**Who and why**
- A firm that rents heavy robot arms to foundries and press shops needs axis motors. They run hard and are swapped on site by one fitter.

**Product**
- A flange-mounted AC servo motor for a robot's main axes, with a holding brake and an absolute encoder. 4,000 a year.

**Ratings**
- 4 kW, 200 V; 19.1 N m at 2,000 rpm continuously in 40 °C air, 57.3 N m for seconds, 3,000 rpm top.
- Cogging at most 1 % of rated torque.
- Brake holds 40 N m without power; released by 24 V −10 %, at most 1.5 A.
- At least 100,000 positions a turn; turns counted with the power off.
- Shaft load 780 N across, 28 mm in front of the flange face, and 340 N toward the motor.

**Must fit**
- 220 mm square flange as on Japanese servo motors: corners on 267, pilot 200 h7 × 4, four M12 on a 235 circle.
- Shaft 32 h6, 50 long; key 10 × 8 × 32; three M5 on a 13 circle.
- The arm's plugs: size 24-11 for power, 20-29 for signals, both from above.
- Grease-filled reducer in front.

**Limits**
- 230 mm behind the flange face, 185 mm above the axis, 26 kg.
- IP65.

**Service**
- Comes off a stuck pilot without levers.
- Encoder changed without drawing the rotor.

**Cost**
- Works cost at most 550 euros, tooling spread over two years.

**Maker**
- A mid-sized electrical machine builder with machining, presswork, sheet metal, welding, winding, heat treatment, painting and assembly. Regular suppliers cover forgings, all kinds of casting, extrusions, plastics, rubber, sintered parts and electronics.

**Design reasoning**

**What the arm asks of the motor**

Lengths count rearward from the flange face. The rated torque at 2,000 rpm gives 19.1 × 209 = 4,000 W. Peak torque is three times the rated torque; the brake's 59 N m is a little more, and sizes the shaft and its keys. The gear's 780 N acts 28 in front of the face. With bearings centred at 20 and 157.5, the front one carries 780 × 185.5 / 137.5 = 1,050 N and the rear one 270 N. The brake must hold with its poorest friction, and everything behind it must survive its best.

**Fitting the torque into 230 mm**

The flange already claims 220 × 220, so the motor uses that width and stays short.

| Choice | Taken | Alternative | Why it loses |
|---|---|---|---|
| Proportions | 108 mm over the magnets, 55 mm stack | 80 mm rotor | Torque goes with D²L: the stack grows to 100 mm and the motor to about 250 mm |
| Brake | Ahead of the rear bearing, partly inside the winding's connections | Behind the bearing | Easier to change, but needs another housing and sealed joint, and moves the code disc about 42 mm further from its bearing |
| Frame | Extruded tube between two end shields | Die-cast frame | 1° of draft over 125 mm is 2.2 mm a side to machine away, from a large die |
| Encoder | Reflective, 1.8 mm gap | Transmissive, with a close reticle | End play, heat and tolerances move the gap between 1.35 and 2.15 mm |

The brake is 63 mm in radius at its widest and enters the 129 bore of the cover over the winding's connections. Its front end lies 18.6 mm ahead of that cover's rear face. The motor ends at 205.

**Winding and magnets**

Twelve teeth and ten poles allow short coils wound directly on the teeth. Each coil has 40 turns of two 1.3 mm wires. Two coils in series, and two such pairs in parallel, make a phase. This should give 0.92 N m per ampere, so 21 A at rated torque. Each coil carries 10.5 A in 2.65 mm², or 4 A/mm². The back-EMF is estimated at 56 V per 1,000 rpm: 168 V at top speed, under the 200 V supply.

Cogging repeats every 360/60 = 6°. The rotor core is therefore two packs, set 3° apart so that their cogging cancels. I estimate 0.4 % of rated torque left, for about 2 % of the flux. A glass band holds the magnets, and the running gap outside it is 0.7.

Four copper rings replace hand-tied joints. Their tabs stand 12 clear of the plastic, so that welding tongs reach the wires.

In a foundry's heat a winding could overheat unseen and burn. Two thermistors in series therefore sit between coils of different phases, and together touch all three. They trip at 140 °C, give or take 5, so at least 10 below what the slot liners stand. At peak torque, 12 A/mm² heats the copper by about 1 °C a second, or 2 in the worst phase at standstill. That leaves 10 / 2 = 5 s for their lag and the arm's stop, which is to be tested.

**The torque's path to the arm**

- **Stator in frame:** 0.3 of interference. At 160 °C the frame grows 0.64 and drops on. At 100 °C about 0.12 is left, or 2.7 MPa. On 34,600 mm², with friction 0.1 and a 0.1 m radius, that holds over 900 N m, so no lock screw is needed.
- **Frame to shields:** the brake can pass 59 N m at its best friction, which at 105 radius is 560 N. With friction 0.15 this needs 3.7 kN of clamp, less than one of the four M6 tie bolts gives.
- **Shaft:** least is left under the brake hub's keyway, 26 mm. There 59 N m gives 16 × 59,000 / (π × 26³) = 17 MPa of shear, and the side load 9 MPa of bending. Tripled by the notch, both stay under a third of C45's fatigue limits, about 170 and 290 MPa.
- **Keys:** 3,690 N on 22 × 3 mm is 56 MPa at the drive, and 3,930 N on 10 × 3 mm is 131 MPa in the brake hub. C45 yields at about 300.

**Bearings that let the shaft grow**

A 6208 locates the rotor. Its equivalent load is about 0.56 × 1,050 + 2 × 340 = 1,270 N. Against 29 kN that gives 12,000 million turns, or 100,000 h at 2,000 rpm. Its grease gives out sooner; that life is to be worked out at the bearing's temperature. A screwed retainer takes the 340 N. The 6205 behind floats under a wave washer. Both sit in steel liners, because aluminium seats would open with heat.

**A brake that holds when the power fails**

Six springs, each compressed 4.8 mm at 48 N/mm, give 1,380 N. Two linings at 43 mm mean radius with friction 0.4 hold 2 × 1,380 × 0.4 × 0.043 = 47 N m. At friction 0.5 they pass 59 N m into the hub. The coil draws 29 W, or 1.2 A. Hot and at 21.6 V its pull is estimated at 1,780 N. That margin depends on the 0.2 gap, so a chosen shim on each of three spacers sets it.

**Encoder**

The disc has 512 lines, and the chip splits each into 256: 131,072 positions. Two low-power magnetic sensors on the board, a quarter turn apart, face a ring magnet on the hub, and a low-power counter beside them counts turns; a battery in the robot's cabinet feeds all three when the power is off. At 3,000 rpm the sensors change 4 × 50 = 200 times a second, and they can follow 1,000. I estimate the magnet's field there at 50 mT, where 5 is enough. The encoder sits outside the rear bearing in its own metal cup. A lip seal keeps grease and brake dust out.

**Materials and processes at 4,000 a year**

| Pieces | Material | Process |
|---|---|---|
| Shields, encoder cover, pedestal | A380 | Die-cast, machined, painted |
| Frame | 6063-T6 | Extruded, bored, milled, painted |
| Stator and rotor sheets | M400-50A | Progressive dies |
| Slot liners; gaskets | PET; NBR | Die-cut; liners folded hot |
| Insulators, connection ring, its cover | PBT-GF30 V0 | Moulded |
| Lead bush | PA6 V0 | Moulded |
| Bus rings | Copper | Laser-cut, rolled, tinned |
| Shaft; brake hub | C45 | Turned; shaft ground, hub hobbed |
| Bearing liners | S355 | Turned, knurled, ground |
| Brake body | S235 | Turned, milled |
| Armature, fixed plate, bearing retainer | S235 | Laser-cut; the first two ground |
| Brake disc, balance plates, nameplate | Stainless 304 | Laser-cut; disc ground, balance plates bored |
| Brake spacers; brake springs | Stainless 303; spring steel | Turned; coiled |
| Encoder base and hub | 6061-T6 | Turned |
| Encoder board | FR4 | Etched, populated |

The cost aim decides where tooling goes. With 440,000 sheets of each kind a year, dies pay. The flat brake pieces number only 4,000 each and stay on the laser. Castings get draft and 0.5 mm of stock on machined faces. The extrusion brings fins and bolt holes along its whole length.

**Bought parts, leads and sealing**

Bearings, seals, linings, magnets, code disc and receptacles are bought. Three phase leads rise from the bus rings through a plastic bush into the pedestal. The brake's leads take the same way and end in a socket for the brake's latched plug. The thermistors' two leads rise there too, to pins H and I. One M5 screw bonds earth terminal, pedestal and frame. Seven signal leads stay under the encoder cover, with a loop that lets it be lifted. O-rings seal the spigots and pedestal, gaskets the receptacles, and bonded seals the brake's screws.

**Building and swapping**

The wound stator goes into the hot frame and on to the front shield. The rotor, carrying brake and rear bearing, enters from behind between centres, as its magnets pull sideways. The rear shield follows, then the encoder. To change the encoder, the fitter removes four M4 screws and lifts the cover; dowels clock hub, base and board, and a short run teaches the new encoder its zero. Four M8 threads in the flange jack the motor off its pilot.

**Check against the brief**

| Target | Verdict |
|---|---|
| 19.1 N m continuous at 40 °C; 57.3 N m peak; 3,000 rpm | Not shown: temperature rise, with iron losses, and voltage under load are to be worked out, then tested |
| Cogging ≤ 1 % | To be tested; 0.4 % estimated |
| Brake 40 N m | Met by calculation: 47 N m at friction 0.4, and 40 N m with springs 15 % weak |
| Release at 24 V −10 %, ≤ 1.5 A | Current met, 1.2 A; release to be tested |
| 100,000 positions, turns kept | Positions met: 131,072; turns need a battery in the robot's cabinet, and are to be tested on it before release, with the brake on and off |
| Shaft loads | Met: 1,270 N on a 29 kN bearing; shaft as summed above |
| Flange, shaft, plugs | Met: 220 square, pilot 200 × 4, holes on 235; shaft 32 × 50; 24-11 and 20-29 from above |
| 230 behind face, 185 above axis | Met: 205 and 164 |
| 26 kg | Met on estimate: 23 kg; to be weighed |
| IP65, grease in front | To be tested |
| Jacking off; encoder change | Met: four M8 threads; the encoder lies wholly behind the rear bearing |
| Swap by one fitter | Open: the firm must say how high he lifts the 23 kg, and whether he has a hoist |
| 550 euros | Not costed; castings, extruded frame and untooled brake plates serve it. Parts, labour and tooling over 8,000 motors are to be summed before release |

Weak spots:
- The brake falls to 40 N m if friction drops to 0.34. Below that a loaded arm could sink on someone, so the motor's manual must require the controller to load the closed brake with 40 N m at the start of every shift and, if the brake slips, to lower the arm on to a rest under the motor's power before taking it out of use. Whether the arm's controller can do this is still to be asked.
- Changing the brake means removing the rear shield and pulling the rear bearing off the shaft.
- Protection of the winding from overheating is missed until the arm has two more wires, from pins H and I to the controller. The firm has yet to agree to them, and the motor must not run in an arm without them.
- The prescribed power pins are rated 46 A and see 63 A for seconds. This stays open until their maker gives a short-time rating that covers it, or the firm allows a larger plug.

design.py (build123d, millimetres) builds the pieces and their assembly, and ends with product, the parts list, where each made piece names the folder of its shop programs. Its other words: bodies: what moves as one, the first standing still; joins: how the copies of a body hold; joints: a tree, each at 0 in the pose drawn; after: joints that move first; stops: copies that meet at the end of a range; springs: their two ends; cables: drawn only; order: each copy with the way it comes from, and how far; show: about six seconds of the product at work; stands: false if it is held, hung or bolted down; mounted: what a wall, door or bench holds; part_of: the larger machine; in_place: wound, tied or threaded where it sits; yearly: how many are made in a year; spec: the ratings, loads, sizes and flows of such a product; drives: what moves each axis. Part 1 of 3:

FILE: design.py
"""4 kW AC servo motor for a robot's main axes: 220 flange, holding brake, oil seal, absolute encoder.

The pieces around the shaft are drawn with z along it toward the rear and y up. Sizes that end in _AT count from the flange face, but FLAT_AT and PEDESTAL_AT from the axis.
"""
import math
from functools import cache

from build123d import *


# ---- Fits and allowances
SLIP, HUB_SLIP, FINE_SLIP = 0.08, 0.04, 0.01  # spigots, the brake hub's seat and the encoder's, off the inner piece
PRESS, LINER_PRESS = 0.04, 0.08  # knurled seats, on the inner piece: the rotor's core, and the steel liners in the aluminium shields
SHRINK = 0.3  # on the stator; the frame goes on at 160 C. It takes 85 MPa at 20 C, and at 100 C still grips with 0.12, good for 1000 N m
FRONT_SLIP = 0.03  # the shrink fit opens the frame's front seat by a further 0.08
LINER_CLOSE, FLOAT_FIT = 0.03, 0.02  # a liner's bore closes so much as it is pressed in; the rear bearing then slides with this play, G6
BEARING_FIT = 0.01  # k5 journals
STOCK = 0.5  # left on die castings for machining
DRAFT = 1  # outer walls of die castings
RIB_DRAFT = 3
SHUT_OFF = 5  # lean of the faces on which a mould's halves shut on each other
EDGE_BREAK = 0.4  # on the flange's cut edges, which the fitter's hands meet
CORD, GROOVE_W, GROOVE_DEEP, GROOVE_FROM = 2, 2.7, 1.6, 2.3  # radial O-ring glands, ISO 3601-2; the rings are stretched 2.5 per cent
MOUTH_FLARE, MOUTH_L = 0.7, 2  # their lead-ins of 19 degrees, 0.6 wider than the fitted ring
FACE_GLAND_W, FACE_GLAND_DEEP = 2.8, 1.5  # the face gland under the pedestal
GASKET_T, GASKET_SET = 1, 0.8  # as cut, and as clamped
PITCH = {2.5: 0.45, 3: 0.5, 4: 0.7, 5: 0.8, 6: 1, 8: 1.25, 10: 1.5}
CLEAR = {3: 3.4, 4: 4.5, 5: 5.5, 6: 6.6}
WASHER_T, LOCK_WASHER_T = 1.6, 1.2
DRILL_POINT = 140

# ---- Front shield: the 220 flange of Japanese servo motors, with a 200 h7 pilot and four holes for M12 on a 235 circle
FLANGE, FLANGE_CORNERS, CORNER_T, FLANGE_T = 220, 267, 14, 17
PILOT_D, PILOT_H = 200, 4
MOUNT_D, MOUNT_PCD = 13.5, 235
JACK_M, JACK_PCD, JACK_ANGLE, JACK_SINK = 8, 252, 52.5, 11
RECESS_D, RECESS_AT, RIB_W = 190, 4, 4.5
SEAL_BOSS_D, SEAL_AT = 68, -3
SEAL_D, SEAL_OD, SEAL_W = 38, 58, 8  # DIN 3760
SEAL_STOP_D = 54
WEB_AT, FRONT_RIB_AT, FRONT_BOSS_D = 8, 16, 93
SPIGOT_H, FRONT_SPIGOT_D, REAR_SPIGOT_D, SPIGOT_WALL = 9, 198, 201, 4.5
ARM_HALF, ARM_TIP, ARM_SHOULDER = 55, 102, 69  # the cross-shaped faces that the frame stands on
RIM_WALL, RIM_LAND, RIM_ROUND, MOUNT_BOSS, JACK_BOSS, TIE_BOSS = 4, 2, 1.5, 22, 13, 12  # the rim is cored from behind

# ---- Frame
FRAME_D, FRAME_L, FLAT_AT, FLAT_W = 216, 125, 109, 54
FINS, FIN_TIP, FIN_ROOT = ((-41, 109), (41, 109), (55, 109), (66, 93)), 2.4, 4  # place across the flat, height
LUG = ((-52.5, 92), (-53, 109), (-55, 109), (-68, 101), (-63, 86))
TIE_M, TIE_L, TIE_R, TIE_ANGLE, TIE_THREAD = 6, 140, 114.5, 31, 10.5
TIE_HOLE = 8.5  # as extruded: the bolt passes although the profile strays by 1.2
FRAME_END = FLANGE_T + FRAME_L
SEAT_DEEP, GLAND_ID = 0.5, 31.8  # the pedestal's seat is milled into the flat and left bare
SLOT_L, SLOT_W, SLOT_FORWARD = 27, 11, 2  # the way for the leads, forward of the receptacle's middle
BUSH_WALL, BUSH_BELOW, BUSH_ABOVE, BUSH_COLLAR, BUSH_COLLAR_T, BUSH_RECESS = 1.2, 8.5, 5.5, 1, 1.3, 1.5
BUSH_GATE_ROOM = 0.8  # between the frame's recess and the flats on the collar's long sides, for the gate's stub
PEDESTAL_AT = FLAT_AT - SEAT_DEEP

# ---- Pedestal and receptacles: MIL-DTL-5015 box receptacles, shells 24 and 20
PEDESTAL, PEDESTAL_H, PEDESTAL_WALL, PEDESTAL_BOSS, POWER_AT = 44, 30.5, 3.5, 7, 120
POWER = dict(flange=44.5, gasket=44.2, holes=34.9, hole=3.7, thread=38.1, bore=33.6, front=20.6, back=33.4, back_l=11)
SIGNAL = dict(flange=38.1, gasket=38.6, holes=29.4, hole=3.2, thread=31.75, bore=27.2, front=19, back=27, back_l=9)
RECEPTACLE_T, THREAD_PITCH, CUP_L = 3.2, 25.4 / 18, 5
THICK_PINS = [(x, 0) for x in (-9.2, 0, 9.2)]  # insert 24-11: D, E, F
THIN_PINS = [(x, y) for y in (7.6, -7.6) for x in (-6.3, 0, 6.3)]  # A, B, C and G, H, I
SIGNAL_PINS = [(10 * math.sin(k * math.tau / 11), 10 * math.cos(k * math.tau / 11)) for k in range(11)] + [(4.9 * math.sin(k * math.tau / 5), 4.9 * math.cos(k * math.tau / 5)) for k in range(5)] + [(0, 0)]  # insert 20-29
PEDESTAL_THREAD, PAD_THREAD, INSERT_COLLAR = 6.5, 7, 2
EARTH_PLACE, EARTH_TURN, EARTH_M, EARTH_L, EARTH_BOSS_D, EARTH_SEAT = (6, -9.5), 175, 5, 14, 10, 3.8  # one screw bonds terminal, pedestal and frame
EARTH_LUG = dict(hole=5.3, b=8.5, t=1.7, l=20, outside=4.8, bore=3.1, barrel=7)
PLATE_L, PLATE_W, PLATE_T, PLATE_AT = 70, 40, 0.5, 75  # nameplate on the far flat

# ---- Rear shield and encoder cover
REAR_T = 4.5
DOME_FOOT_D, DOME_D, DOME_H, DOME_WALL = 200, 168, 22, 4.5
COVER_AT, COVER_SEAT_D, COVER_SPIGOT_D, COVER_SPIGOT_H = 165, 110, 80, 7
REAR_BOSS_D, REAR_BORE, REAR_RIB = 66, 32, 10
COVER_D, COVER_L, COVER_ROUND, COVER_WALL = 88, 40, 11, 3.5
EAR_R, EAR_D, EAR_T, COVER_THREAD = 49.5, 11, 5, 8.2
SIGNAL_AT, PAD_TOP, PAD_W = 186, 60, 39
PORT_W, PORT_L, PORT_BOSS = 32, 28.5, 6.5
SPOT_D, SPOT_AT = 12, 163.5  # seats of the brake's screws, which go in from behind
BONDED_SEAL = dict(bore=6.7, web=8.25, outside=11, t=1, lip=0.15)  # for M6

# ---- Bearings, ISO 15: bore, outside, width
FRONT_BEARING, FRONT_BEARING_AT = (40, 80, 18), 11  # 6208
REAR_BEARING, REAR_BEARING_AT = (25, 52, 15), 150  # 6205
LINER_WALL, WAVE_H = 3, 2.4
FLOAT_D, FLOAT_DEEP = 56, 0.7  # in the brake's back: with the gap to it, the rear bearing may float 1 forward
RETAINER_D, RETAINER_BORE, RETAINER_T, RETAINER_R, RETAINER_THREAD = 107, 72, 4, 47.5, 9.2
FRONT_CLIP = dict(t=1.75, lug=6, b=4.4, hole=2.5, wide=5, groove=37.5, gap=5.6)  # DIN 471 40
HUB_CLIP = dict(t=1.5, lug=5, b=3.5, hole=2, wide=4, groove=28.6, gap=4.2)  # DIN 471 30
CLIP_PLAY = 0.1

# ---- Stator: 12 teeth with 40 turns each; two neighbours in series, two such pairs in parallel to a phase, in star: 56 V per 1000 rpm, 0.92 N m per ampere
STATOR_D, STATOR_BORE, STACK_AT, SHEET, SHEETS, TEETH = 200, 110, 37, 0.5, 110, 12
TOOTH_W, SLOT_FROM, SLOT_TO, SLOT_MOUTH, SLOT_ROUND = 17, 57.5, 85.5, 3.5, 0.8
PEG_D, PEG_R, PEG_L = 3, 91, 3
WELD_W, WELD_DEEP = 3, 1.5
FILM, FILM_LIP, FILM_BACK, FILM_OVER = 0.3, 5.1, 14.2, 2
BOBBIN_T, BOBBIN_H, BOBBIN_WALL, BOBBIN_INNER_W, BOBBIN_OUTER_W, BOBBIN_PLAY = 3, 13, 1.8, 27, 40, 0.1
COIL_GAP, COIL_END, NEEDLE_WAY = 0.5, 9, 3
RING_FLOOR, RING_H, RING_SKIRT, RING_SKIRT_D, RING_GROOVE, RING_RIM = 2, 6, 3, 180.4, 4, 1.6
RING_SLOT_L, RING_SLOT_W = 4, 2.8  # along each groove, for a coil's two wires side by side, 1.4 each over the enamel
BUS_R = {ring: 85.5 - 5.6 * k for k, ring in enumerate(("U", "V", "W", "Star"))}  # middles of the grooves; 4.4 of air between the bars
BUS_T, BUS_H, TAB_H, TAB_W, FORK_W, FORK_GAP = 1.2, 4, 16, 5, 7, 2.5  # bars of 4.8 mm2, whose tabs stand 12 clear of the plastic
COIL_PHASES, LEAD_ANGLE, COIL_LEAD_D = "UUVVWWUUVVWW", 11, 2.6  # wound + - - + + - - + + - - +
HOOD_ID, HOOD_OD, HOOD_H, HOOD_WALL, HOOD_SLOT = 129, 180, 15, 1.8, 3.6  # the cover over the bars
HOOD_SCREW_R, HOOD_SCREW_ANGLE, HOOD_EAR_T, HOOD_BOSS, HOOD_PILOT, HOOD_HOLE = 95, 30, 2, 7, 2.8, 3.9
CLIP, CLIP_R, CLIP_ANGLE, CLIP_BOSS_L = dict(d=3, w=10, t=1.2, bend=1, hole=4.4, reach=9.5, end=14.5, gap=0.2), 75, 125, 9.5  # P-clip of the brake's leads
POWER_LEAD_D, BRAKE_LEAD_D = 2.9, 1.5  # ETFE, 600 V
THERMISTOR_D, THERMISTOR_L, THERMISTOR_R, THERMISTOR_ANGLES, THERMISTOR_LEAD_D = 4, 7, 79.6, (75, 135), 1.1  # where the way between two coils narrows to 4.05; W and U, U and V
STACK = SHEET * SHEETS
STACK_END = STACK_AT + STACK
RING_AT = STACK_END + BOBBIN_H
BUS_AT, HOOD_AT = RING_AT + RING_FLOOR, RING_AT + RING_H

# ---- Rotor: 10 poles
SHAFT_D, SHAFT_OUT, SHOULDER_AT = 32, 50, -4
END_M, END_PCD, END_SINK, CENTRE_SINK = 5, 13, 6, 4  # three screws clamp the reducer's input gear
END_THREAD = 12
DRIVE_KEY, DRIVE_KEY_AT, KEY_ANGLE = dict(b=10, h=8, l=32, deep=5), -28, -45  # DIN 6885 A
JOURNAL_AT, COLLAR_D, CORE_BORE, BRAKE_SEAT_D, TAIL_D, TAIL_END, TAIL_THREAD = 5.5, 50, 45, 30, 14, 180.5, 9.2
DUST_SEAL, TRACK_END = (20, 26, 4), 174  # the lip seal between the rear bearing and the encoder
RELIEF_W, RELIEF_DEEP = 2, 0.3  # run-out for the grinding wheel
CORE_D, POLES, LIGHT_D, LIGHT_R, NOSE_H, NOSE_W = 100, 10, 15, 34.5, 1, 4
MAGNET_T, MAGNET_ARC, MAGNET_L, BAND_T = 4, 31, 27.2, 0.3  # a magnet ends short of the other pack's noses
BALANCE_D, BALANCE_T = 106, 3
SKEW = 180 / math.lcm(TEETH, POLES)  # the core is two packs with a row of magnets each, half a cogging period apart, so that their cogging cancels
PACK_SHEETS, PACK_L, PACK_ANGLES = SHEETS // 2, STACK / 2, (KEY_ANGLE, KEY_ANGLE + SKEW)
MAGNET_PLACES = [(STACK_AT + PACK_L * row + (PACK_L - MAGNET_L) / 2, angle + 360 / POLES * k) for row, angle in enumerate(PACK_ANGLES) for k in range(POLES)]

# ---- Brake: 6 springs of 229 N, two linings at 43 mean radius, static friction 0.4 at least: 47 N m, and 40 N m down to 0.34;
# hot and at 21.6 V, the magnet pulls 1780 N, and 1620 N when the gap has worn to 0.3
BRAKE_D, BRAKE_BORE, BRAKE_L, BRAKE_R, BEARING_FLOAT = 124, 40, 24, 54.5, 0.3
POCKET_ID, POCKET_OD, POCKET_DEEP, POT, POT_BELOW = 62, 94, 17, 0.8, 0.5
SPRING_D, SPRING_WIRE, SPRING_COILS, SPRING_FREE, SPRING_HOLE, SPRING_DEEP = 9, 1.8, 6, 23, 9.5, 18
AIR_GAP, ARMATURE_T, ARMATURE_BORE, FIXED_T, FIXED_D, FIXED_BORE, FIXED_EAR = 0.2, 7.6, 44, 4.6, 99, 58, 17
DISC_D, DISC_T, LINING_T, LINING_BORE, BOND_T = 96, 2.8, 1.5, 76, 0.05  # the linings are hot-bonded with a film
SHIM_T = 0.5  # on each spacer: disc and armature are measured, and a shim of 0.3 to 0.7, in steps of 0.05, sets the air gap
SPACER_D, SPACER_PLAY, SPACER_THREAD, BRAKE_THREAD = 10, 0.4, 8, 12
MODULE, SPLINES, SPLINE_PLAY, HUB_AT, HUB_L, HUB_NECK_D, HUB_TEETH_L = 2, 24, 0.3, 97, 20, 42, 10
HUB_KEY = dict(b=8, h=7, l=18, deep=4, hub=3.3)  # DIN 6885 A
BRAKE_LEAD_HOLE, BRAKE_LEAD_SINK, BRAKE_LEAD_DEEP, BRAKE_LIP, BRAKE_PAD_W = 4, 5.5, 14.5, 2, 13
BRAKE_PLUG, BRAKE_PLUG_R, BRAKE_PLUG_ANGLE = dict(socket=16.9, plug=14, mated=24.8, w=6.85, h=5.3, pitch=3), 77, 160  # Molex Micro-Fit 3.0
SPACER_ANGLE, BRAKE_SCREW_ANGLE, BRAKE_LEAD_ANGLE = 90, 30, 210
BRAKE_END = REAR_BEARING_AT - BEARING_FLOAT
BRAKE_AT = BRAKE_END - BRAKE_L
ARMATURE_AT = BRAKE_AT - AIR_GAP - ARMATURE_T
DISC_AT = ARMATURE_AT - LINING_T - BOND_T - DISC_T
LINING_AT = DISC_AT - BOND_T - LINING_T
SPACER_AT, FIXED_AT = LINING_AT + SHIM_T, LINING_AT - FIXED_T

BASE_AT = COVER_AT + COVER_SPIGOT_H
BASE_D, BASE_BORE, BASE_H, BASE_FLOOR, BASE_FLANGE_D, BASE_PILOT, BASE_THROAT = 60, 46, 15.2, 2.5, 75, 3.5, 22
BASE_EAR_R, BASE_EAR_ANGLE, BASE_THREAD, BASE_PIN_ANGLE = 34, 90, 7, 270
POST_R, POST_ANGLE, POST_M, POST_THREAD, BOARD_PIN_ANGLES = 26.5, 30, 2.5, 7.5, (0, 170)
PIN_D, PIN_L, PIN_OUT, PIN_HOLE, PIN_DRILLED, HUB_PIN_R = 2, 6, 1.8, 2.05, 4.7, 4.9  # dowels that clock hub, base and board
BOARD_T, BOARD_HOLE = 1.6, 2.7
CODE_D, CODE_T, READ_GAP, TRACK_R = 42, 1, 1.8, 17.5
CODE_HUB_D, CODE_HUB_AT, CODE_FLANGE_D, CODE_FLANGE_T = 18, 174.5, 25, 2
TURN_MAGNET = (8, 14, 2)
SOCKET_Y, SOCKET_WAYS, SENSOR, SENSOR_T = 9, 7, 5, 0.9
TURN_SENSOR, TURN_SENSOR_T, TURN_SENSOR_R, TURN_SENSOR_ANGLES = 2.9, 1.1, 5.5, (-135, -45)  # over the middle of the turn magnet's ring, where its field is radial
BOARD_AT = BASE_AT + BASE_H
CODE_HUB_END = BOARD_AT - SENSOR_T - READ_GAP
CODE_AT, MAGNET_AT = CODE_HUB_END - CODE_T, CODE_HUB_END - TURN_MAGNET[2]

AXIS_HEIGHT = FLANGE / 2


def polar(r, angle):
    return r * math.cos(math.radians(angle)), r * math.sin(math.radians(angle))


def lean(height, angle):
    return height * math.tan(math.radians(angle))


def profile(points, plane=Plane.XZ):
    """A closed outline through (u, v), or (u, v, radius) for a rounded corner; (r, z) unless a plane is given."""
    with BuildSketch() as outline:
        corners = [p[:2] for p in points]
        turning = sum(a[0] * b[1] - a[1] * b[0] for a, b in zip(corners, corners[1:] + corners[:1]))
        Polygon(*(corners if turning > 0 else corners[::-1]), align=None)
        for u, v, radius in (p for p in points if len(p) == 3):
            fillet(outline.vertices().sort_by_distance((u, v, 0))[0], radius)
    return plane * outline.sketch


def sleeve_profile(bore, outside, length, edge):
    """Half the section of a ring with all four edges chamfered."""
    a, b = bore / 2, outside / 2
    return [(a + edge, 0), (b - edge, 0), (b, edge), (b, length - edge), (b - edge, length), (a + edge, length), (a, length - edge), (a, edge)]


def drilled_depth(size, thread):
    return thread + 2 * PITCH[size]


@cache
def tapped_hole(size, thread):
    """A blind tapped hole from z = 0 down, with the tap drill's run-out and point."""
    r, deep = (size - PITCH[size]) / 2, drilled_depth(size, thread)
    with BuildPart() as hole:
        revolve(profile([(0, 0), (size / 2, 0), (size / 2, -thread), (r, -thread), (r, -deep), (0, -deep - lean(r, 90 - DRILL_POINT / 2))]), Axis.Z)
    return hole.part


@cache
def pin_hole():
    """A blind hole for a dowel, reamed H7, from z = 0 down."""
    r = PIN_D / 2
    with BuildPart() as hole:
        revolve(profile([(0, 0), (r, 0), (r, -PIN_DRILLED), (0, -PIN_DRILLED - lean(r, 90 - DRILL_POINT / 2))]), Axis.Z)
    return hole.part


def lead_slot(grow=0):
    """The way for the leads through frame and pedestal, seen from above, with y toward the flange."""
    with BuildSketch() as slot:
        with Locations((0, SLOT_FORWARD)):
            SlotOverall(SLOT_L + 2 * grow, SLOT_W + 2 * grow)
    return slot.sketch


def spigot_profile(diameter, foot, height, slip=SLIP):
    """A spigot with its O-ring groove and lead-in, from its foot to its end; a negative height points to the front."""
    r, way = (diameter - slip) / 2, math.copysign(1, height)
    floor, near, far = diameter / 2 - GROOVE_DEEP, foot + way * GROOVE_FROM, foot + way * (GROOVE_FROM + GROOVE_W)
    return [(r, foot), (r, near), (floor, near), (floor, far), (r, far), (r, foot + height - way * 0.8), (r - 0.4, foot + height)]


def cross_outline(waist):
    """The face that the frame stands on: four arms on a disc, with the corners free for the mounting bolts."""
    arm = [(ARM_SHOULDER, 0), (ARM_SHOULDER, ARM_TIP), (ARM_HALF, FLANGE / 2)]
    with BuildSketch() as cross:
        Circle(waist / 2)
        with PolarLocations(0, 4):
            Polygon(*arm, *[(-x, y) for x, y in arm[::-1]], align=None)
    return cross.sketch


def tie_places():
    return [polar(TIE_R, TIE_ANGLE + 90 * k) for k in range(4)]


# ================================================================ Housing

FRONT_SEAT_D = FRONT_BEARING[1] + 2 * LINER_WALL
RETAINER_AT = FRONT_BEARING_AT + FRONT_BEARING[2]
FRONT_PILOT = [(PILOT_D / 2 - 0.5, -PILOT_H), (PILOT_D / 2, 0.5 - PILOT_H), (PILOT_D / 2, 0)]
PILOT_MOUTH = [(RECESS_D / 2 + EDGE_BREAK, -PILOT_H), (RECESS_D / 2 - EDGE_BREAK, 2 * EDGE_BREAK - PILOT_H)]
FRONT_SEAL_SEAT = [(SEAL_OD / 2 + 0.4, SEAL_AT), (SEAL_OD / 2, SEAL_AT + 1), (SEAL_OD / 2, SEAL_AT + SEAL_W), (SEAL_STOP_D / 2, SEAL_AT + SEAL_W)]
FRONT_LINER_SEAT = [(FRONT_SEAT_D / 2 + 0.5, RETAINER_AT), (FRONT_SEAT_D / 2, RETAINER_AT - 0.5), (FRONT_SEAT_D / 2, FRONT_BEARING_AT)]
FRONT_SPIGOT = spigot_profile(FRONT_SPIGOT_D, FLANGE_T, SPIGOT_H, FRONT_SLIP)


@cache
def cored_lead(drill, deep):
    """The tapered pin that cores a hole for that drill, from z = 0 down."""
    r = drill / 2 - 0.2
    with BuildPart() as pin:
        revolve(profile([(0, STOCK), (r, STOCK), (r - lean(deep, RIB_DRAFT), -deep, 0.5), (0, -deep)]), Axis.Z)
    return pin.part


@cache
def rim_pockets():
    """The cores in the flange's rim, between its walls, its ribs and the bosses of its holes."""
    wall, rib = RIM_WALL + RIM_ROUND, RIM_WALL + 2 * RIM_ROUND
    with BuildPart() as pockets:
        with BuildSketch(Plane.XY.offset(FLANGE_T + STOCK)):
            Rectangle(FLANGE - 2 * wall, FLANGE - 2 * wall)
            Circle(FLANGE_CORNERS / 2 - wall, mode=Mode.INTERSECT)
            Circle(FRONT_SPIGOT_D / 2 + RIM_LAND + RIM_ROUND, mode=Mode.SUBTRACT)
            for radius, angle, boss in ((MOUNT_PCD / 2, 45, MOUNT_BOSS), (JACK_PCD / 2, JACK_ANGLE, JACK_BOSS), (TIE_R, TIE_ANGLE, TIE_BOSS)):
                with PolarLocations(radius, 4, angle):
                    Circle(boss / 2 + RIM_ROUND, mode=Mode.SUBTRACT)
            for angle in (0, TIE_ANGLE, 90 - TIE_ANGLE):
                with PolarLocations(FLANGE / 2, 4, angle):
                    Rectangle(FLANGE / 2, rib, mode=Mode.SUBTRACT)
            offset(amount=RIM_ROUND)
        extrude(amount=FLANGE_T + STOCK - RIM_WALL, dir=(0, 0, -1), taper=RIB_DRAFT)
        fillet(pockets.edges().group_by(Axis.Z)[0], 0.6)
    return pockets.part


@cache
def front_casting():
    """The front shield as it leaves the die."""
    recess, boss, spigot, seat = RECESS_D / 2, SEAL_BOSS_D / 2, FRONT_SPIGOT_D / 2, FRONT_SEAT_D / 2
    inside, nose, back, end, hub_end = spigot - SPIGOT_WALL, -PILOT_H - STOCK, FLANGE_T + STOCK, FLANGE_T + SPIGOT_H + STOCK, RETAINER_AT + STOCK
    with BuildPart() as shield:
        with BuildSketch(Plane.XY.offset(-STOCK)):
            Rectangle(FLANGE, FLANGE)
            Circle(FLANGE_CORNERS / 2, mode=Mode.INTERSECT)
        extrude(amount=FLANGE_T + 2 * STOCK, taper=DRAFT)
        # corners stepped down for the heads of the mounting bolts
        with BuildSketch(Plane.XY.offset(back)):
            with PolarLocations(0, 4):
                Polygon((ARM_HALF - 7, FLANGE / 2 + 4), (ARM_SHOULDER, ARM_TIP), (ARM_SHOULDER, ARM_SHOULDER), (ARM_TIP, ARM_SHOULDER), (FLANGE / 2 + 4, ARM_HALF - 7), (FLANGE, FLANGE), align=None)
            Circle(spigot + RIM_LAND + 1, mode=Mode.SUBTRACT)
        extrude(amount=CORNER_T - back, taper=RIB_DRAFT, mode=Mode.SUBTRACT)
        Hole(recess + 2)
        add(rim_pockets(), mode=Mode.SUBTRACT)
        # pilot, web, seal boss, bearing boss and spigot
        revolve(profile([
            (SEAL_OD / 2 - 0.3, SEAL_AT), (boss - 0.4, SEAL_AT, 1.2), (boss + 0.2, RECESS_AT, 1.5), (recess - 0.5, RECESS_AT, 2), (recess, nose),
            (PILOT_D / 2 + STOCK, nose), (PILOT_D / 2 + STOCK + 0.2, -STOCK), (spigot + STOCK + 0.2, back), (spigot + STOCK - 0.1, end), (inside, end),
            (inside - 0.8, WEB_AT, 2), (FRONT_BOSS_D / 2 + 0.5, WEB_AT, 1.5), (FRONT_BOSS_D / 2, hub_end), (seat - 0.25, hub_end), (seat - 0.85, FRONT_BEARING_AT + STOCK, 0.8),
            (RETAINER_BORE / 2, FRONT_BEARING_AT + STOCK), (RETAINER_BORE / 2 - 0.3, WEB_AT, 0.8), (SEAL_STOP_D / 2 - 0.6, WEB_AT), (SEAL_STOP_D / 2 - 0.3, SEAL_AT + SEAL_W - STOCK),
            (SEAL_OD / 2 - 0.75, SEAL_AT + SEAL_W - STOCK)]), Axis.Z)
        # four ribs across the recess
        for angle in range(45, 360, 90):
            across = Plane((*polar(boss - 1, angle), 0), x_dir=(*polar(1, angle + 90), 0), z_dir=(*polar(1, angle), 0))
            half = RIB_W / 2
            flank = [(half, 0, 1), (half + 0.4, RECESS_AT - 0.7, 1.2), (half + 2.4, RECESS_AT + 1)]
            extrude(profile(flank + [(-x, *rest) for x, *rest in flank[::-1]], across), amount=recess - boss + 2, dir=across.z_dir)
        # eight ribs and four screw bosses inside
        with BuildSketch(Plane.XY.offset(WEB_AT - 1)):
            with PolarLocations((FRONT_BOSS_D / 2 + inside) / 2, 8, 22.5):
                Rectangle(inside - FRONT_BOSS_D / 2 + 2, RIB_W)
        extrude(amount=FRONT_RIB_AT - WEB_AT + 1, taper=RIB_DRAFT)
        with Locations((0, 0, WEB_AT - 1)), PolarLocations(RETAINER_R, 4):
            Cone(4.4, 4, hub_end - WEB_AT + 1, align=(Align.CENTER, Align.CENTER, Align.MIN))
        # cored holes
        with Locations([(x, y, FLANGE_T) for x, y in tie_places()]):
            add(cored_lead(TIE_M - PITCH[TIE_M], drilled_depth(TIE_M, TIE_THREAD)), mode=Mode.SUBTRACT)
        with Locations((0, 0, -STOCK)):
            with PolarLocations(MOUNT_PCD / 2, 4, 45):
                Cone(MOUNT_D / 2 - 0.55, MOUNT_D / 2 - 0.15, CORNER_T + STOCK, align=(Align.CENTER, Align.CENTER, Align.MIN), mode=Mode.SUBTRACT)
            with PolarLocations(JACK_PCD / 2, 4, JACK_ANGLE):
                Cone(2.5, 3.1, CORNER_T + STOCK, align=(Align.CENTER, Align.CENTER, Align.MIN), mode=Mode.SUBTRACT)
    return shield.part


def make_front_shield():
    with BuildPart() as shield:
        add(front_casting())
        revolve(profile([
            (FRONT_SEAL_SEAT[0][0], -PILOT_H), *FRONT_PILOT, (FLANGE, 0), (FLANGE, FLANGE_T), *FRONT_SPIGOT, (STATOR_BORE / 2 + 5, FLANGE_T + SPIGOT_H), (STATOR_BORE / 2 + 5, RETAINER_AT),
            *FRONT_LINER_SEAT, (SEAL_STOP_D / 2, FRONT_BEARING_AT), *FRONT_SEAL_SEAT[::-1]]), Axis.Z, mode=Mode.INTERSECT)
        chamfer(shield.faces().filter_by(Plane.XY).sort_by_distance((0, FLANGE / 2, 0))[0].outer_wire().edges(), EDGE_BREAK)
        revolve(profile([*PILOT_MOUTH, (PILOT_MOUTH[1][0], -PILOT_H)]), Axis.Z, mode=Mode.SUBTRACT)
        with Locations(Rot(180, 0, 0), Pos(0, 0, CORNER_T)), PolarLocations(MOUNT_PCD / 2, 4, 45):
            CounterSinkHole(MOUNT_D / 2, MOUNT_D / 2 + EDGE_BREAK, CORNER_T, counter_sink_angle=90)
        with Locations(Rot(180, 0, 0)), PolarLocations(JACK_PCD / 2, 4, -JACK_ANGLE):
            CounterSinkHole(JACK_M / 2, JACK_SINK / 2, CORNER_T, counter_sink_angle=90)
        with Locations((0, 0, CORNER_T)), PolarLocations(JACK_PCD / 2, 4, JACK_ANGLE):
            CounterSinkHole(JACK_M / 2, JACK_M / 2 + EDGE_BREAK, CORNER_T, counter_sink_angle=90)
        with Locations([(x, y, FLANGE_T) for x, y in tie_places()]):
            add(tapped_hole(TIE_M, TIE_THREAD), mode=Mode.SUBTRACT)
        with Locations((0, 0, RETAINER_AT)), PolarLocations(RETAINER_R, 4):
            add(tapped_hole(4, RETAINER_THREAD), mode=Mode.SUBTRACT)
    return shield.part


FRAME_RAW_BORE = FRONT_SPIGOT_D - 2
FRAME_BORE = [
    (REAR_SPIGOT_D / 2 + MOUTH_FLARE, FRAME_L), (REAR_SPIGOT_D / 2, FRAME_L - MOUTH_L), (REAR_SPIGOT_D / 2, STACK_END - FLANGE_T + 3), (STATOR_D / 2, STACK_END - FLANGE_T + 1),
    (STATOR_D / 2, STACK_AT - FLANGE_T), (FRONT_SPIGOT_D / 2, STACK_AT - FLANGE_T), (FRONT_SPIGOT_D / 2, MOUTH_L), (FRONT_SPIGOT_D / 2 + MOUTH_FLARE, 0)]
PEDESTAL_SEAT, SEAT_ROUND = Plane((0, PEDESTAL_AT, POWER_AT - FLANGE_T), x_dir=(1, 0, 0), z_dir=(0, 1, 0)), 3.2


@cache
def frame_section():
    """The extruded section: a tube with four flats, cooling fins and a lug for each tie bolt."""
    with BuildSketch() as section:
        Circle(FRAME_D / 2)
        with PolarLocations(0, 4):
            Polygon((-FLAT_W / 2, 90), (FLAT_W / 2, 90), (FLAT_W / 2, FLAT_AT), (-FLAT_W / 2, FLAT_AT), align=None)
            Polygon(*LUG, align=None)
            for x, top in FINS:
                foot = math.sqrt((FRAME_D / 2 - 3) ** 2 - x**2)
                Polygon((x - FIN_ROOT / 2, foot), (x + FIN_ROOT / 2, foot), (x + FIN_TIP / 2, top), (x - FIN_TIP / 2, top), align=None)
        fillet(section.vertices(), 0.8)
        Circle(FRAME_RAW_BORE / 2, mode=Mode.SUBTRACT)
        with Locations(tie_places()):
            Circle(TIE_HOLE / 2, mode=Mode.SUBTRACT)
    return section.sketch


def make_frame():
    with BuildPart() as frame:
        extrude(frame_section(), amount=FRAME_L, dir=(0, 0, 1))
        revolve(profile([(0, 0), (0, FRAME_L), *FRAME_BORE]), Axis.Z, mode=Mode.SUBTRACT)
        # the pedestal's seat, which runs out at the rear end
        with BuildSketch(PEDESTAL_SEAT), Locations((0, PEDESTAL / 2)):
            RectangleRounded(PEDESTAL, 2 * PEDESTAL, SEAT_ROUND, align=(Align.CENTER, Align.MAX))
        extrude(amount=2 * SEAT_DEEP, mode=Mode.SUBTRACT)
        with BuildSketch(PEDESTAL_SEAT):
            Circle(GLAND_ID / 2 + FACE_GLAND_W)
            Circle(GLAND_ID / 2, mode=Mode.SUBTRACT)
        extrude(amount=-FACE_GLAND_DEEP, mode=Mode.SUBTRACT)
        extrude(PEDESTAL_SEAT * lead_slot(BUSH_COLLAR), amount=-BUSH_RECESS, mode=Mode.SUBTRACT)
        extrude(PEDESTAL_SEAT * lead_slot(), amount=-FLAT_AT / 2, mode=Mode.SUBTRACT)
        with Locations(PEDESTAL_SEAT):
            with GridLocations(POWER["holes"], POWER["holes"], 2, 2):
                add(tapped_hole(3, PEDESTAL_THREAD), mode=Mode.SUBTRACT)
            with Locations(EARTH_PLACE):
                Hole(EARTH_M / 2, EARTH_L)
    return frame.part


REAR_SEAT_D = REAR_BEARING[1] + 2 * LINER_WALL
REAR_LINER_L = REAR_BEARING[2] + WAVE_H
REAR_BOSS, REAR_PADS, REAR_SEAT, REAR_NOSE = (at - FRAME_END for at in (REAR_BEARING_AT, BRAKE_END, COVER_AT, BASE_AT))
REAR_SPIGOT = spigot_profile(REAR_SPIGOT_D, 0, -SPIGOT_H)
COVER_SPIGOT = spigot_profile(COVER_SPIGOT_D, REAR_SEAT, COVER_SPIGOT_H)
BRAKE_REGISTER = [(BRAKE_D / 2 + 0.5, REAR_PADS - BRAKE_LIP), (BRAKE_D / 2, REAR_PADS - BRAKE_LIP + 0.5), (BRAKE_D / 2, REAR_PADS)]
REAR_LINER_SEAT = [(REAR_SEAT_D / 2 + 0.5, REAR_BOSS), (REAR_SEAT_D / 2, REAR_BOSS + 0.5), (REAR_SEAT_D / 2, REAR_BOSS + REAR_LINER_L), (REAR_BORE / 2, REAR_BOSS + REAR_LINER_L)]


def brake_screw_places():
    return [polar(BRAKE_R, BRAKE_SCREW_ANGLE + 120 * k) for k in range(3)]


@cache
def rear_casting():
    """The rear shield as it leaves the die; z = 0 is its face on the frame."""
    spigot, seat, ceiling = REAR_SPIGOT_D / 2, REAR_SEAT_D / 2, DOME_H - DOME_WALL
    inside, floor, nose, relief = spigot - SPIGOT_WALL, REAR_BOSS + REAR_LINER_L - STOCK, REAR_NOSE + STOCK, COVER_SPIGOT_D / 2 - 3.5
    with BuildPart() as room:
        revolve(profile([
            (REAR_BOSS_D / 2, -SPIGOT_H - STOCK), (inside, -SPIGOT_H - STOCK), (inside - 0.5, 2.5, 4), (DOME_D / 2 - 2, ceiling, 4),
            (relief + 0.4, ceiling, 1), (relief, nose - DOME_WALL, 1), (REAR_BOSS_D / 2 + 0.7, nose - DOME_WALL, 1), (REAR_BOSS_D / 2, REAR_BOSS - STOCK)]), Axis.Z)
        # six ribs, three pads for the brake with their lips, and bosses for the screws of encoder and cover
        roof = Plane.XY.offset(ceiling + 0.5)
        with BuildSketch(Plane.XY.offset(nose)):
            with PolarLocations((REAR_BOSS_D / 2 + inside) / 2, 6, BRAKE_SCREW_ANGLE):
                Rectangle(inside - REAR_BOSS_D / 2 + 4, 5)
            with PolarLocations(BASE_EAR_R, 3, BASE_EAR_ANGLE):
                Circle(4.5)
        extrude(amount=REAR_RIB - nose, taper=RIB_DRAFT, mode=Mode.SUBTRACT)
        with BuildSketch(roof):
            with PolarLocations(BRAKE_R, 3, BRAKE_SCREW_ANGLE):
                Circle(BRAKE_PAD_W / 2)
                Rectangle(BRAKE_D / 2 - BRAKE_R + 5, 6.5, align=(Align.MIN, Align.CENTER))
        extrude(amount=REAR_PADS - BRAKE_LIP - ceiling - 0.5, taper=RIB_DRAFT, mode=Mode.SUBTRACT)
        revolve(profile([(0, 0), (BRAKE_D / 2 - 0.3, 0), (BRAKE_D / 2 - 0.7, REAR_PADS - STOCK), (0, REAR_PADS - STOCK)]), Axis.Z)
        with BuildSketch(roof):
            with PolarLocations(EAR_R, 4, 45):
                Circle(4.5)
        extrude(amount=REAR_RIB - ceiling, taper=RIB_DRAFT, mode=Mode.SUBTRACT)
    with BuildPart() as shield:
        extrude(Plane.XY.offset(-STOCK) * cross_outline(FRAME_D + 3), amount=REAR_T + STOCK, dir=(0, 0, 1), taper=2 * DRAFT)
        revolve(profile([
            (0, -SPIGOT_H - STOCK), (spigot + STOCK - 0.1, -SPIGOT_H - STOCK), (spigot + STOCK + 0.2, -STOCK), (DOME_FOOT_D / 2, REAR_T), (DOME_D / 2, DOME_H, 6),
            (COVER_SEAT_D / 2 + 1.5, DOME_H, 1), (COVER_SEAT_D / 2, REAR_SEAT + STOCK), (COVER_SPIGOT_D / 2 + STOCK + 0.2, REAR_SEAT + STOCK), (COVER_SPIGOT_D / 2 + STOCK - 0.1, nose), (0, nose)]), Axis.Z)
        add(room.part, mode=Mode.SUBTRACT)
        revolve(profile([
            (0, -SPIGOT_H - STOCK), (REAR_BOSS_D / 2 + 1, -SPIGOT_H - STOCK), (REAR_BOSS_D / 2 + 1, REAR_BOSS - STOCK), (seat - 0.25, REAR_BOSS - STOCK), (seat - 0.85, floor, 0.8),
            (REAR_BORE / 2 - 0.3, floor), (REAR_BORE / 2 - 0.6, nose), (0, nose)]), Axis.Z, mode=Mode.SUBTRACT)
        with Locations([(x, y, REAR_PADS) for x, y in brake_screw_places()]), Locations(Rot(180, 0, 0)):
            add(cored_lead(CLEAR[6], BRAKE_THREAD), mode=Mode.SUBTRACT)
        with Locations([(x, y, -STOCK) for x, y in tie_places()]):
            Cone(CLEAR[TIE_M] / 2 + 0.35, CLEAR[TIE_M] / 2, REAR_T + STOCK, align=(Align.CENTER, Align.CENTER, Align.MIN), mode=Mode.SUBTRACT)
    return shield.part


def make_rear_shield():
    with BuildPart() as shield:
        add(rear_casting())
        revolve(profile([
            *REAR_LINER_SEAT, (REAR_BORE / 2, REAR_NOSE - 0.5), (REAR_BORE / 2 + 0.5, REAR_NOSE), *COVER_SPIGOT[::-1], (FLANGE, REAR_SEAT), (FLANGE, 0), *REAR_SPIGOT,
            (BRAKE_REGISTER[0][0], -SPIGOT_H), *BRAKE_REGISTER, (REAR_BOSS_D / 2 + 3, REAR_PADS), (REAR_BOSS_D / 2 + 3, REAR_BOSS)]), Axis.Z, mode=Mode.INTERSECT)
        with Locations([(x, y, REAR_SEAT) for x, y in brake_screw_places()]):
            CounterBoreHole(CLEAR[6] / 2, SPOT_D / 2, COVER_AT - SPOT_AT, REAR_SEAT - REAR_PADS + 1)
        with Locations((*polar(BASE_EAR_R, BASE_PIN_ANGLE), REAR_NOSE)):
            add(pin_hole(), mode=Mode.SUBTRACT)
        with Locations((0, 0, REAR_SEAT)), PolarLocations(EAR_R, 4, 45):
            add(tapped_hole(4, COVER_THREAD), mode=Mode.SUBTRACT)
        with Locations((0, 0, REAR_NOSE)), PolarLocations(BASE_EAR_R, 3, BASE_EAR_ANGLE):
            add(tapped_hole(3, BASE_THREAD), mode=Mode.SUBTRACT)
    return shield.part


COVER_BORE = [(COVER_SPIGOT_D / 2 + MOUTH_FLARE, 0), (COVER_SPIGOT_D / 2, MOUTH_L), (COVER_SPIGOT_D / 2, COVER_SPIGOT_H + 0.5), (COVER_SPIGOT_D / 2 - 1.2, COVER_SPIGOT_H + 1.7)]
PAD_PLANE = Plane((0, PAD_TOP, SIGNAL_AT - COVER_AT), x_dir=(1, 0, 0), z_dir=(0, 1, 0))


def square_opening(width, length, holes, boss):
    """The way for a receptacle's leads, between the bosses of its four screws."""
    inner = (holes - boss) / 2
    corner = [(width / 2, inner, 1.2), (inner, inner, 1.5), (inner, length / 2, 1.2)]
    half = corner + [(-x, y, r) for x, y, r in corner[::-1]]
    return profile(half + [(-x, -y, r) for x, y, r in half], Plane.XY)


@cache
def cover_room():
    mouth = COVER_SPIGOT_D / 2 - 0.4
    with BuildPart() as room:
        revolve(profile([(0, -STOCK), (mouth, -STOCK), (mouth - lean(COVER_L, 1.7), COVER_L - COVER_WALL, COVER_ROUND - COVER_WALL), (0, COVER_L - COVER_WALL)]), Axis.Z)
    return room.part


@cache
def cover_port():
    """The way from the signal receptacle into the cover, which a slide forms."""
    with BuildPart() as port:
        extrude(PAD_PLANE.offset(2) * square_opening(PORT_W, PORT_L, SIGNAL["holes"], PORT_BOSS), amount=-32, taper=1.5 * DRAFT)
    return port.part


@cache
def cover_pocket():
    """It cores the thick place between the port and the joint face."""
    with BuildPart() as pocket:
        with BuildSketch(Plane.XY.offset(-STOCK)) as mouth:
            Rectangle(PAD_W - 2 * COVER_WALL, PAD_TOP - COVER_WALL, align=(Align.CENTER, Align.MIN))
            Circle(COVER_D / 2 - 0.5, mode=Mode.SUBTRACT)
            fillet(mouth.vertices(), 1.5)
        extrude(amount=COVER_WALL, taper=2 * RIB_DRAFT)
        fillet(pocket.edges().group_by(Axis.Z)[-1], 0.8)
    return pocket.part


@cache
def cover_casting():
    with BuildPart() as cover:
        revolve(profile([(0, -STOCK), (COVER_D / 2, -STOCK), (COVER_D / 2 - lean(COVER_L, 1.5), COVER_L, COVER_ROUND), (0, COVER_L)]), Axis.Z)
        with BuildSketch(Plane.XY.offset(-STOCK)):
            with PolarLocations(EAR_R - 3, 4, 45):
                SlotCenterToCenter(6, EAR_D)
        extrude(amount=EAR_T + STOCK, taper=RIB_DRAFT)
        with BuildSketch(Plane.XY.offset(-STOCK)):
            with Locations((0, PAD_TOP + STOCK + 0.4)):
                RectangleRounded(PAD_W + 1, 36, 1.5, align=(Align.CENTER, Align.MAX))
        extrude(amount=COVER_L + STOCK, taper=DRAFT)
        add(cover_room(), mode=Mode.SUBTRACT)
        add(cover_port(), mode=Mode.SUBTRACT)
        add(cover_pocket(), mode=Mode.SUBTRACT)
    return cover.part


def make_encoder_cover():
    with BuildPart() as cover:
        add(cover_casting())
        split(bisect_by=Plane.XY)
        split(bisect_by=PAD_PLANE, keep=Keep.BOTTOM)
        revolve(profile([(0, 0), *COVER_BORE, (0, COVER_BORE[-1][1])]), Axis.Z, mode=Mode.SUBTRACT)
        with PolarLocations(EAR_R, 4, 45):
            Hole(CLEAR[4] / 2)
        with Locations(PAD_PLANE), GridLocations(SIGNAL["holes"], SIGNAL["holes"], 2, 2):
            add(tapped_hole(3, PAD_THREAD), mode=Mode.SUBTRACT)
    return cover.part


@cache
def pedestal_room():
    with BuildPart() as room:
        opening = square_opening(PEDESTAL - 2 * PEDESTAL_WALL, PEDESTAL - 2 * PEDESTAL_WALL, POWER["holes"], PEDESTAL_BOSS)
        extrude(Plane.XY.offset(PEDESTAL_H + STOCK) * opening, amount=PEDESTAL_WALL - PEDESTAL_H - STOCK, taper=1.8 * DRAFT)
        fillet(room.edges().group_by(Axis.Z)[0], 0.3)
    return room.part


@cache
def pedestal_casting():
    with BuildPart() as pedestal:
        with BuildSketch(Plane.XY.offset(PEDESTAL_H + STOCK)):
            RectangleRounded(PEDESTAL, PEDESTAL, 3)
        extrude(amount=-PEDESTAL_H - 2 * STOCK, taper=DRAFT)
        add(pedestal_room(), mode=Mode.SUBTRACT)
        with BuildSketch(Plane.XY.offset(PEDESTAL_WALL)), Locations(EARTH_PLACE):
            Circle(EARTH_BOSS_D / 2)
        extrude(amount=EARTH_SEAT + STOCK - PEDESTAL_WALL, taper=2 * RIB_DRAFT)
        extrude(Plane.XY.offset(-STOCK) * lead_slot(), amount=PEDESTAL_WALL + 2 * STOCK, taper=-RIB_DRAFT, mode=Mode.SUBTRACT)
    return pedestal.part


def make_pedestal():
    """Its faced foot closes the O-ring's gland and lies bare on the frame's milled seat; the earth terminal lies on a bare spot face inside."""
    with BuildPart() as pedestal:
        add(pedestal_casting())
        Box(2 * PEDESTAL, 2 * PEDESTAL, PEDESTAL_H, align=(Align.CENTER, Align.CENTER, Align.MIN), mode=Mode.INTERSECT)
        with GridLocations(POWER["holes"], POWER["holes"], 2, 2):
            Hole(CLEAR[3] / 2)
        with Locations((*EARTH_PLACE, EARTH_SEAT + STOCK)):
            CounterBoreHole(CLEAR[EARTH_M] / 2, EARTH_BOSS_D / 2, STOCK, 2 * EARTH_SEAT)
    return pedestal.part


def make_lead_bush():
    """It keeps the leads off the edges of frame and pedestal, which trap the ends of its collar."""
    play = 0.1
    with BuildPart() as bush:
        extrude(lead_slot(-play), amount=-BUSH_BELOW, taper=DRAFT)
        extrude(lead_slot(-play), amount=BUSH_ABOVE, taper=DRAFT)
        with BuildSketch():
            add(lead_slot(BUSH_COLLAR - play))
            with Locations((0, SLOT_FORWARD)):
                Rectangle(2 * SLOT_L, SLOT_W + 2 * (BUSH_COLLAR - BUSH_GATE_ROOM), mode=Mode.INTERSECT)
        extrude(amount=BUSH_COLLAR_T, taper=DRAFT)
        for length in (-BUSH_BELOW, BUSH_ABOVE):
            extrude(lead_slot(-play - BUSH_WALL), amount=length, taper=-DRAFT / 2, mode=Mode.SUBTRACT)
        fillet(bush.edges().group_by(Axis.Z)[0] + bush.edges().group_by(Axis.Z)[-1], 0.35)
    return bush.part


def gasket_outline(receptacle):
    with BuildSketch() as gasket:
        RectangleRounded(receptacle["gasket"], receptacle["gasket"], 3)
        Circle(receptacle["back"] / 2 + 0.5, mode=Mode.SUBTRACT)
        with GridLocations(receptacle["holes"], receptacle["holes"], 2, 2):
            Circle(1.55, mode=Mode.SUBTRACT)
    return gasket.sketch


def make_power_gasket():
    with BuildPart() as gasket:
        extrude(gasket_outline(POWER), amount=GASKET_T)
    return gasket.part


def make_signal_gasket():
    with BuildPart() as gasket:
        extrude(gasket_outline(SIGNAL), amount=GASKET_T)
    return gasket.part


def make_nameplate():
    with BuildPart() as plate:
        with BuildSketch():
            RectangleRounded(PLATE_L, PLATE_W, 3)
        extrude(amount=PLATE_T)
    return plate.part


FRONT_LINER_BORE, REAR_LINER_BORE = FRONT_BEARING[1] + LINER_CLOSE, REAR_BEARING[1] + LINER_CLOSE + FLOAT_FIT  # as ground, before they are pressed in


def make_front_liner():
    with BuildPart() as liner:
        revolve(profile(sleeve_profile(FRONT_LINER_BORE, FRONT_SEAT_D + LINER_PRESS, FRONT_BEARING[2], 0.5)), Axis.Z)
    return liner.part


def make_rear_liner():
    with BuildPart() as liner:
        revolve(profile(sleeve_profile(REAR_LINER_BORE, REAR_SEAT_D + LINER_PRESS, REAR_LINER_L, 0.5)), Axis.Z)
    return liner.part


def make_bearing_retainer():
    with BuildPart() as retainer:
        with BuildSketch():
            Circle(RETAINER_D / 2)
            Circle(RETAINER_BORE / 2, mode=Mode.SUBTRACT)
        extrude(amount=RETAINER_T)
        with Locations((0, 0, RETAINER_T)), PolarLocations(RETAINER_R, 4):
            CounterSinkHole(CLEAR[4] / 2, 4.5, counter_sink_angle=90)
    return retainer.part


# ================================================================ Stator


def slot_corners():
    """One slot, between the tooth on +y and the next toward +x: it opens to the bore through a narrow mouth."""
    half = math.radians(180 / TEETH)
    tip = SLOT_FROM * math.tan(half) - SLOT_MOUTH / 2 / math.cos(half)
    side = [(tip - 8 * math.tan(half), SLOT_FROM - 8), (tip, SLOT_FROM), (TOOTH_W / 2, SLOT_FROM, SLOT_ROUND), (TOOTH_W / 2, SLOT_TO, SLOT_ROUND)]
    c, s = math.cos(2 * half), math.sin(2 * half)
    other = [(-x * c + y * s, x * s + y * c, *rest) for x, y, *rest in side]
    return [*side, (SLOT_TO * math.tan(half), SLOT_TO), *other[::-1]]


def notch(width, deep, angle):
    """A punch on the stator's rim."""
    corners = [(STATOR_D / 2 + x * deep, y * width / 2, 0.4) for x, y in ((-1, -1), (1, -1), (1, 1), (-1, 1))]
    return profile(corners, Plane.XY.rotated((0, 0, angle)))


def stator_notches():
    """For the stack's six laser welds."""
    return [notch(WELD_W, WELD_DEEP, 60 * k) for k in range(6)]


def make_stator_lamination():
    with BuildPart() as lamination:
        with BuildSketch():
            Circle((STATOR_D + SHRINK) / 2)
            Circle(STATOR_BORE / 2, mode=Mode.SUBTRACT)
            with PolarLocations(0, TEETH):
                add(profile(slot_corners(), Plane.XY), mode=Mode.SUBTRACT)
            with PolarLocations(PEG_R, TEETH):
                Circle((PEG_D + 0.2) / 2, mode=Mode.SUBTRACT)
            add(stator_notches(), mode=Mode.SUBTRACT)
        extrude(amount=SHEET)
    return lamination.part


def make_slot_liner():
    """A channel of film on one flank of the tooth on +y; it stands out of the stack at both ends, past the insulators' joint."""
    x, bend = TOOTH_W / 2, SLOT_ROUND - FILM
    with BuildPart() as liner:
        extrude(profile([
            (x + FILM_LIP, SLOT_FROM), (x, SLOT_FROM, SLOT_ROUND), (x, SLOT_TO, SLOT_ROUND), (x + FILM_BACK, SLOT_TO), (x + FILM_BACK, SLOT_TO - FILM),
            (x + FILM, SLOT_TO - FILM, bend), (x + FILM, SLOT_FROM + FILM, bend), (x + FILM_LIP, SLOT_FROM + FILM)], Plane.XY.offset(-FILM_OVER)), amount=STACK + 2 * FILM_OVER, dir=(0, 0, 1))
    return liner.part


COIL_FROM, COIL_TO, COIL_W = SLOT_FROM + COIL_GAP, SLOT_TO - COIL_GAP, TOOTH_W + 2 * COIL_GAP

def make_tooth_insulator():
    """It lies on the end of the tooth on +y: a saddle for the wire between two cheeks, and a foot with a peg."""
    half, inner, outer = TOOTH_W / 2 - BOBBIN_PLAY, SLOT_FROM - BOBBIN_PLAY, SLOT_TO + BOBBIN_PLAY
    with BuildPart() as insulator:
        saddle = [(-half, 0), (half, 0), (half, BOBBIN_T, 1), (-half, BOBBIN_T, 1)]
        extrude(profile(saddle, Plane.XZ.offset(1 - inner)), amount=PEG_R + 4 - inner, dir=(0, 1, 0))
        with BuildSketch():
            with Locations((0, inner - BOBBIN_WALL / 2)):
                RectangleRounded(BOBBIN_INNER_W, BOBBIN_WALL, 0.6)
            with Locations((0, outer + BOBBIN_WALL / 2)):
                RectangleRounded(BOBBIN_OUTER_W, BOBBIN_WALL, 0.6)
        extrude(amount=BOBBIN_H, taper=DRAFT)
        with Locations((0, PEG_R, 0)):
            Cone(PEG_D / 2 - 0.15, PEG_D / 2, PEG_L, align=(Align.CENTER, Align.CENTER, Align.MAX))
    return insulator.part


def make_stator_coil():
    """40 turns round the tooth on +y, about the middle of the stack; they keep 1.5 inside the edges of the liners."""
    with BuildPart() as coil:
        for y, film in ((COIL_FROM, FILM_LIP), (COIL_TO, FILM_BACK)):
            with BuildSketch(Plane.XZ.offset(-y)):
                width = TOOTH_W + 2 * film - NEEDLE_WAY
                RectangleRounded(width, STACK + 2 * (BOBBIN_T + COIL_END), (width - COIL_W) / 4 + 4)
        loft()
        with BuildSketch(Plane.XZ):
            RectangleRounded(COIL_W, STACK + 2 * BOBBIN_T, 1)
        extrude(amount=-STATOR_D / 2, mode=Mode.SUBTRACT)
    return coil.part


def make_thermistor():
    with BuildPart() as bead:
        Cylinder(THERMISTOR_D / 2, THERMISTOR_L, align=(Align.CENTER, Align.CENTER, Align.MIN))
    return bead.part


def bar_radius(ring):
    """Of a bar's inner face; the bar lies against the outer wall of its groove."""
    return BUS_R[ring] + RING_GROOVE / 2 - BUS_T


def arc_angle(length, radius):
    return math.degrees(length / radius)


def coil_ends():
    """Ring and angle at which the first coil of each pair meets its phase, and the second the star point."""
    return [("Star" if k % 2 else phase, 90 + 360 / TEETH * k + (LEAD_ANGLE if k % 2 else -LEAD_ANGLE)) for k, phase in enumerate(COIL_PHASES)]


def coil_lead_places():
    """Each coil's end rises through the floor of its groove, and lies along the inner face of a tab."""
    return [polar(bar_radius(ring) - COIL_LEAD_D / 2, angle) for ring, angle in coil_ends()]


def bar_tabs(ring):
    """The angles of a bar's tabs, anticlockwise from one end to the other; every bar is open at the bottom."""
    return sorted((angle + 90) % 360 - 90 for name, angle in coil_ends() if name == ring)


def bar_ends(ring):
    half = arc_angle(TAB_W / 2, bar_radius(ring))
    return bar_tabs(ring)[0] - half, bar_tabs(ring)[-1] + half


def bar_forks(ring):
    """The angle of the fork in which a phase lead ends, straight under its pin."""
    return [math.degrees(math.acos(x / (bar_radius(ring) + BUS_T / 2))) for phase, (x, _) in zip("UVW", THICK_PINS) if phase == ring]


def sector(inner, outer, low, high, start, end):
    with BuildPart() as piece:
        revolve(profile([(inner, low), (outer, low), (outer, high), (inner, high)], Plane.XZ.rotated((0, 0, start))), Axis.Z, end - start)
    return piece.part


def make_connection_ring():
    """It lies on the insulators' outer cheeks, centred by its skirt, and keeps the four bus bars apart."""
    half, skirt, outer = RING_GROOVE / 2, RING_SKIRT_D / 2, HOOD_OD / 2 - 0.2
    inner = min(BUS_R.values()) - half - RING_RIM
    grooves = [p for r in sorted(BUS_R.values()) for p in ((r - half - 0.1, RING_H), (r - half, RING_FLOOR, 0.5), (r + half, RING_FLOOR), (r + half + 0.1, RING_H))]
    with BuildPart() as ring:
        revolve(profile([
            (inner, 0), (inner + 0.1, RING_H), *grooves, (outer - 0.1, RING_H), (outer, RING_FLOOR, 0.5), (skirt + 2, RING_FLOOR, 1), (skirt + 2.1, -RING_SKIRT),
            (skirt + 0.3, -RING_SKIRT), (skirt, 0)]), Axis.Z)
        # a stop at each end of each bar
        with BuildSketch(Plane.XY.offset(RING_FLOOR)):
            for name, r in BUS_R.items():
                for angle, side in zip(bar_ends(name), (-1, 1)):
                    with PolarLocations(r, 1, angle + side * arc_angle(RING_RIM / 2 + 0.3, r)):
                        Rectangle(RING_GROOVE + RING_RIM, RING_RIM)
        extrude(amount=BUS_H - 1, taper=DRAFT)
        # bosses for the cover's screws
        with BuildSketch(Plane.XY.offset(-RING_SKIRT)), PolarLocations(HOOD_SCREW_R, 3, HOOD_SCREW_ANGLE):
            Circle(HOOD_BOSS / 2 + 0.2)
        extrude(amount=RING_SKIRT + RING_H, taper=DRAFT)
        with Locations((0, 0, -RING_SKIRT)), PolarLocations(HOOD_SCREW_R, 3, HOOD_SCREW_ANGLE):
            Cone(HOOD_PILOT / 2 - 0.08, HOOD_PILOT / 2 + 0.02, RING_SKIRT + RING_H, align=(Align.CENTER, Align.CENTER, Align.MIN), mode=Mode.SUBTRACT)
        # slots for the coils' ends
        with BuildSketch():
            for place, (_, angle) in zip(coil_lead_places(), coil_ends()):
                with Locations(place):
                    SlotOverall(RING_SLOT_L, RING_SLOT_W, rotation=angle + 90)
        extrude(amount=RING_H, mode=Mode.SUBTRACT)
    return ring.part


FORK_FLOOR = POWER_AT - FORK_GAP / 2 - BUS_AT


def bus_ring(ring):
    """Copper strip rolled on edge. Cooled tongs weld each wire to the top of its tab, 7 to 12 above the plastic; no two tabs stand behind each other."""
    inner, outer = bar_radius(ring), bar_radius(ring) + BUS_T
    with BuildPart() as bar:
        add(sector(inner, outer, 0, BUS_H, *bar_ends(ring)))
        for angles, width in ((bar_tabs(ring), TAB_W), (bar_forks(ring), FORK_W)):
            half = arc_angle(width / 2, inner)
            for angle in angles:
                add(sector(inner, outer, BUS_H, TAB_H, angle - half, angle + half))
        for angle in bar_forks(ring):
            with Locations((0, 0, FORK_FLOOR)), PolarLocations(inner, 1, angle):
                Box(4 * BUS_T, FORK_GAP, TAB_H, align=(Align.CENTER, Align.CENTER, Align.MIN), mode=Mode.SUBTRACT)
    return bar.part


def make_bus_ring_u():
    return bus_ring("U")


def make_bus_ring_v():
    return bus_ring("V")


def make_bus_ring_w():
    return bus_ring("W")


def make_star_ring():
    return bus_ring("Star")


@cache
def hood_slots():
    """The ways for the three phase leads in the cover's outer wall; they widen toward its rim, where they are open."""
    half, top = HOOD_SLOT / 2, POWER_AT - HOOD_AT + HOOD_SLOT / 2
    mouth = half + lean(top, SHUT_OFF)
    with BuildPart() as slots:
        for x, _ in THICK_PINS:
            outline = [(x - mouth, 0), (x + mouth, 0), (x + half, top, 1.5), (x - half, top, 1.5)]
            extrude(profile(outline, Plane.XZ.offset(4 - HOOD_OD / 2)), amount=6, dir=(0, 1, 0))
    return slots.part
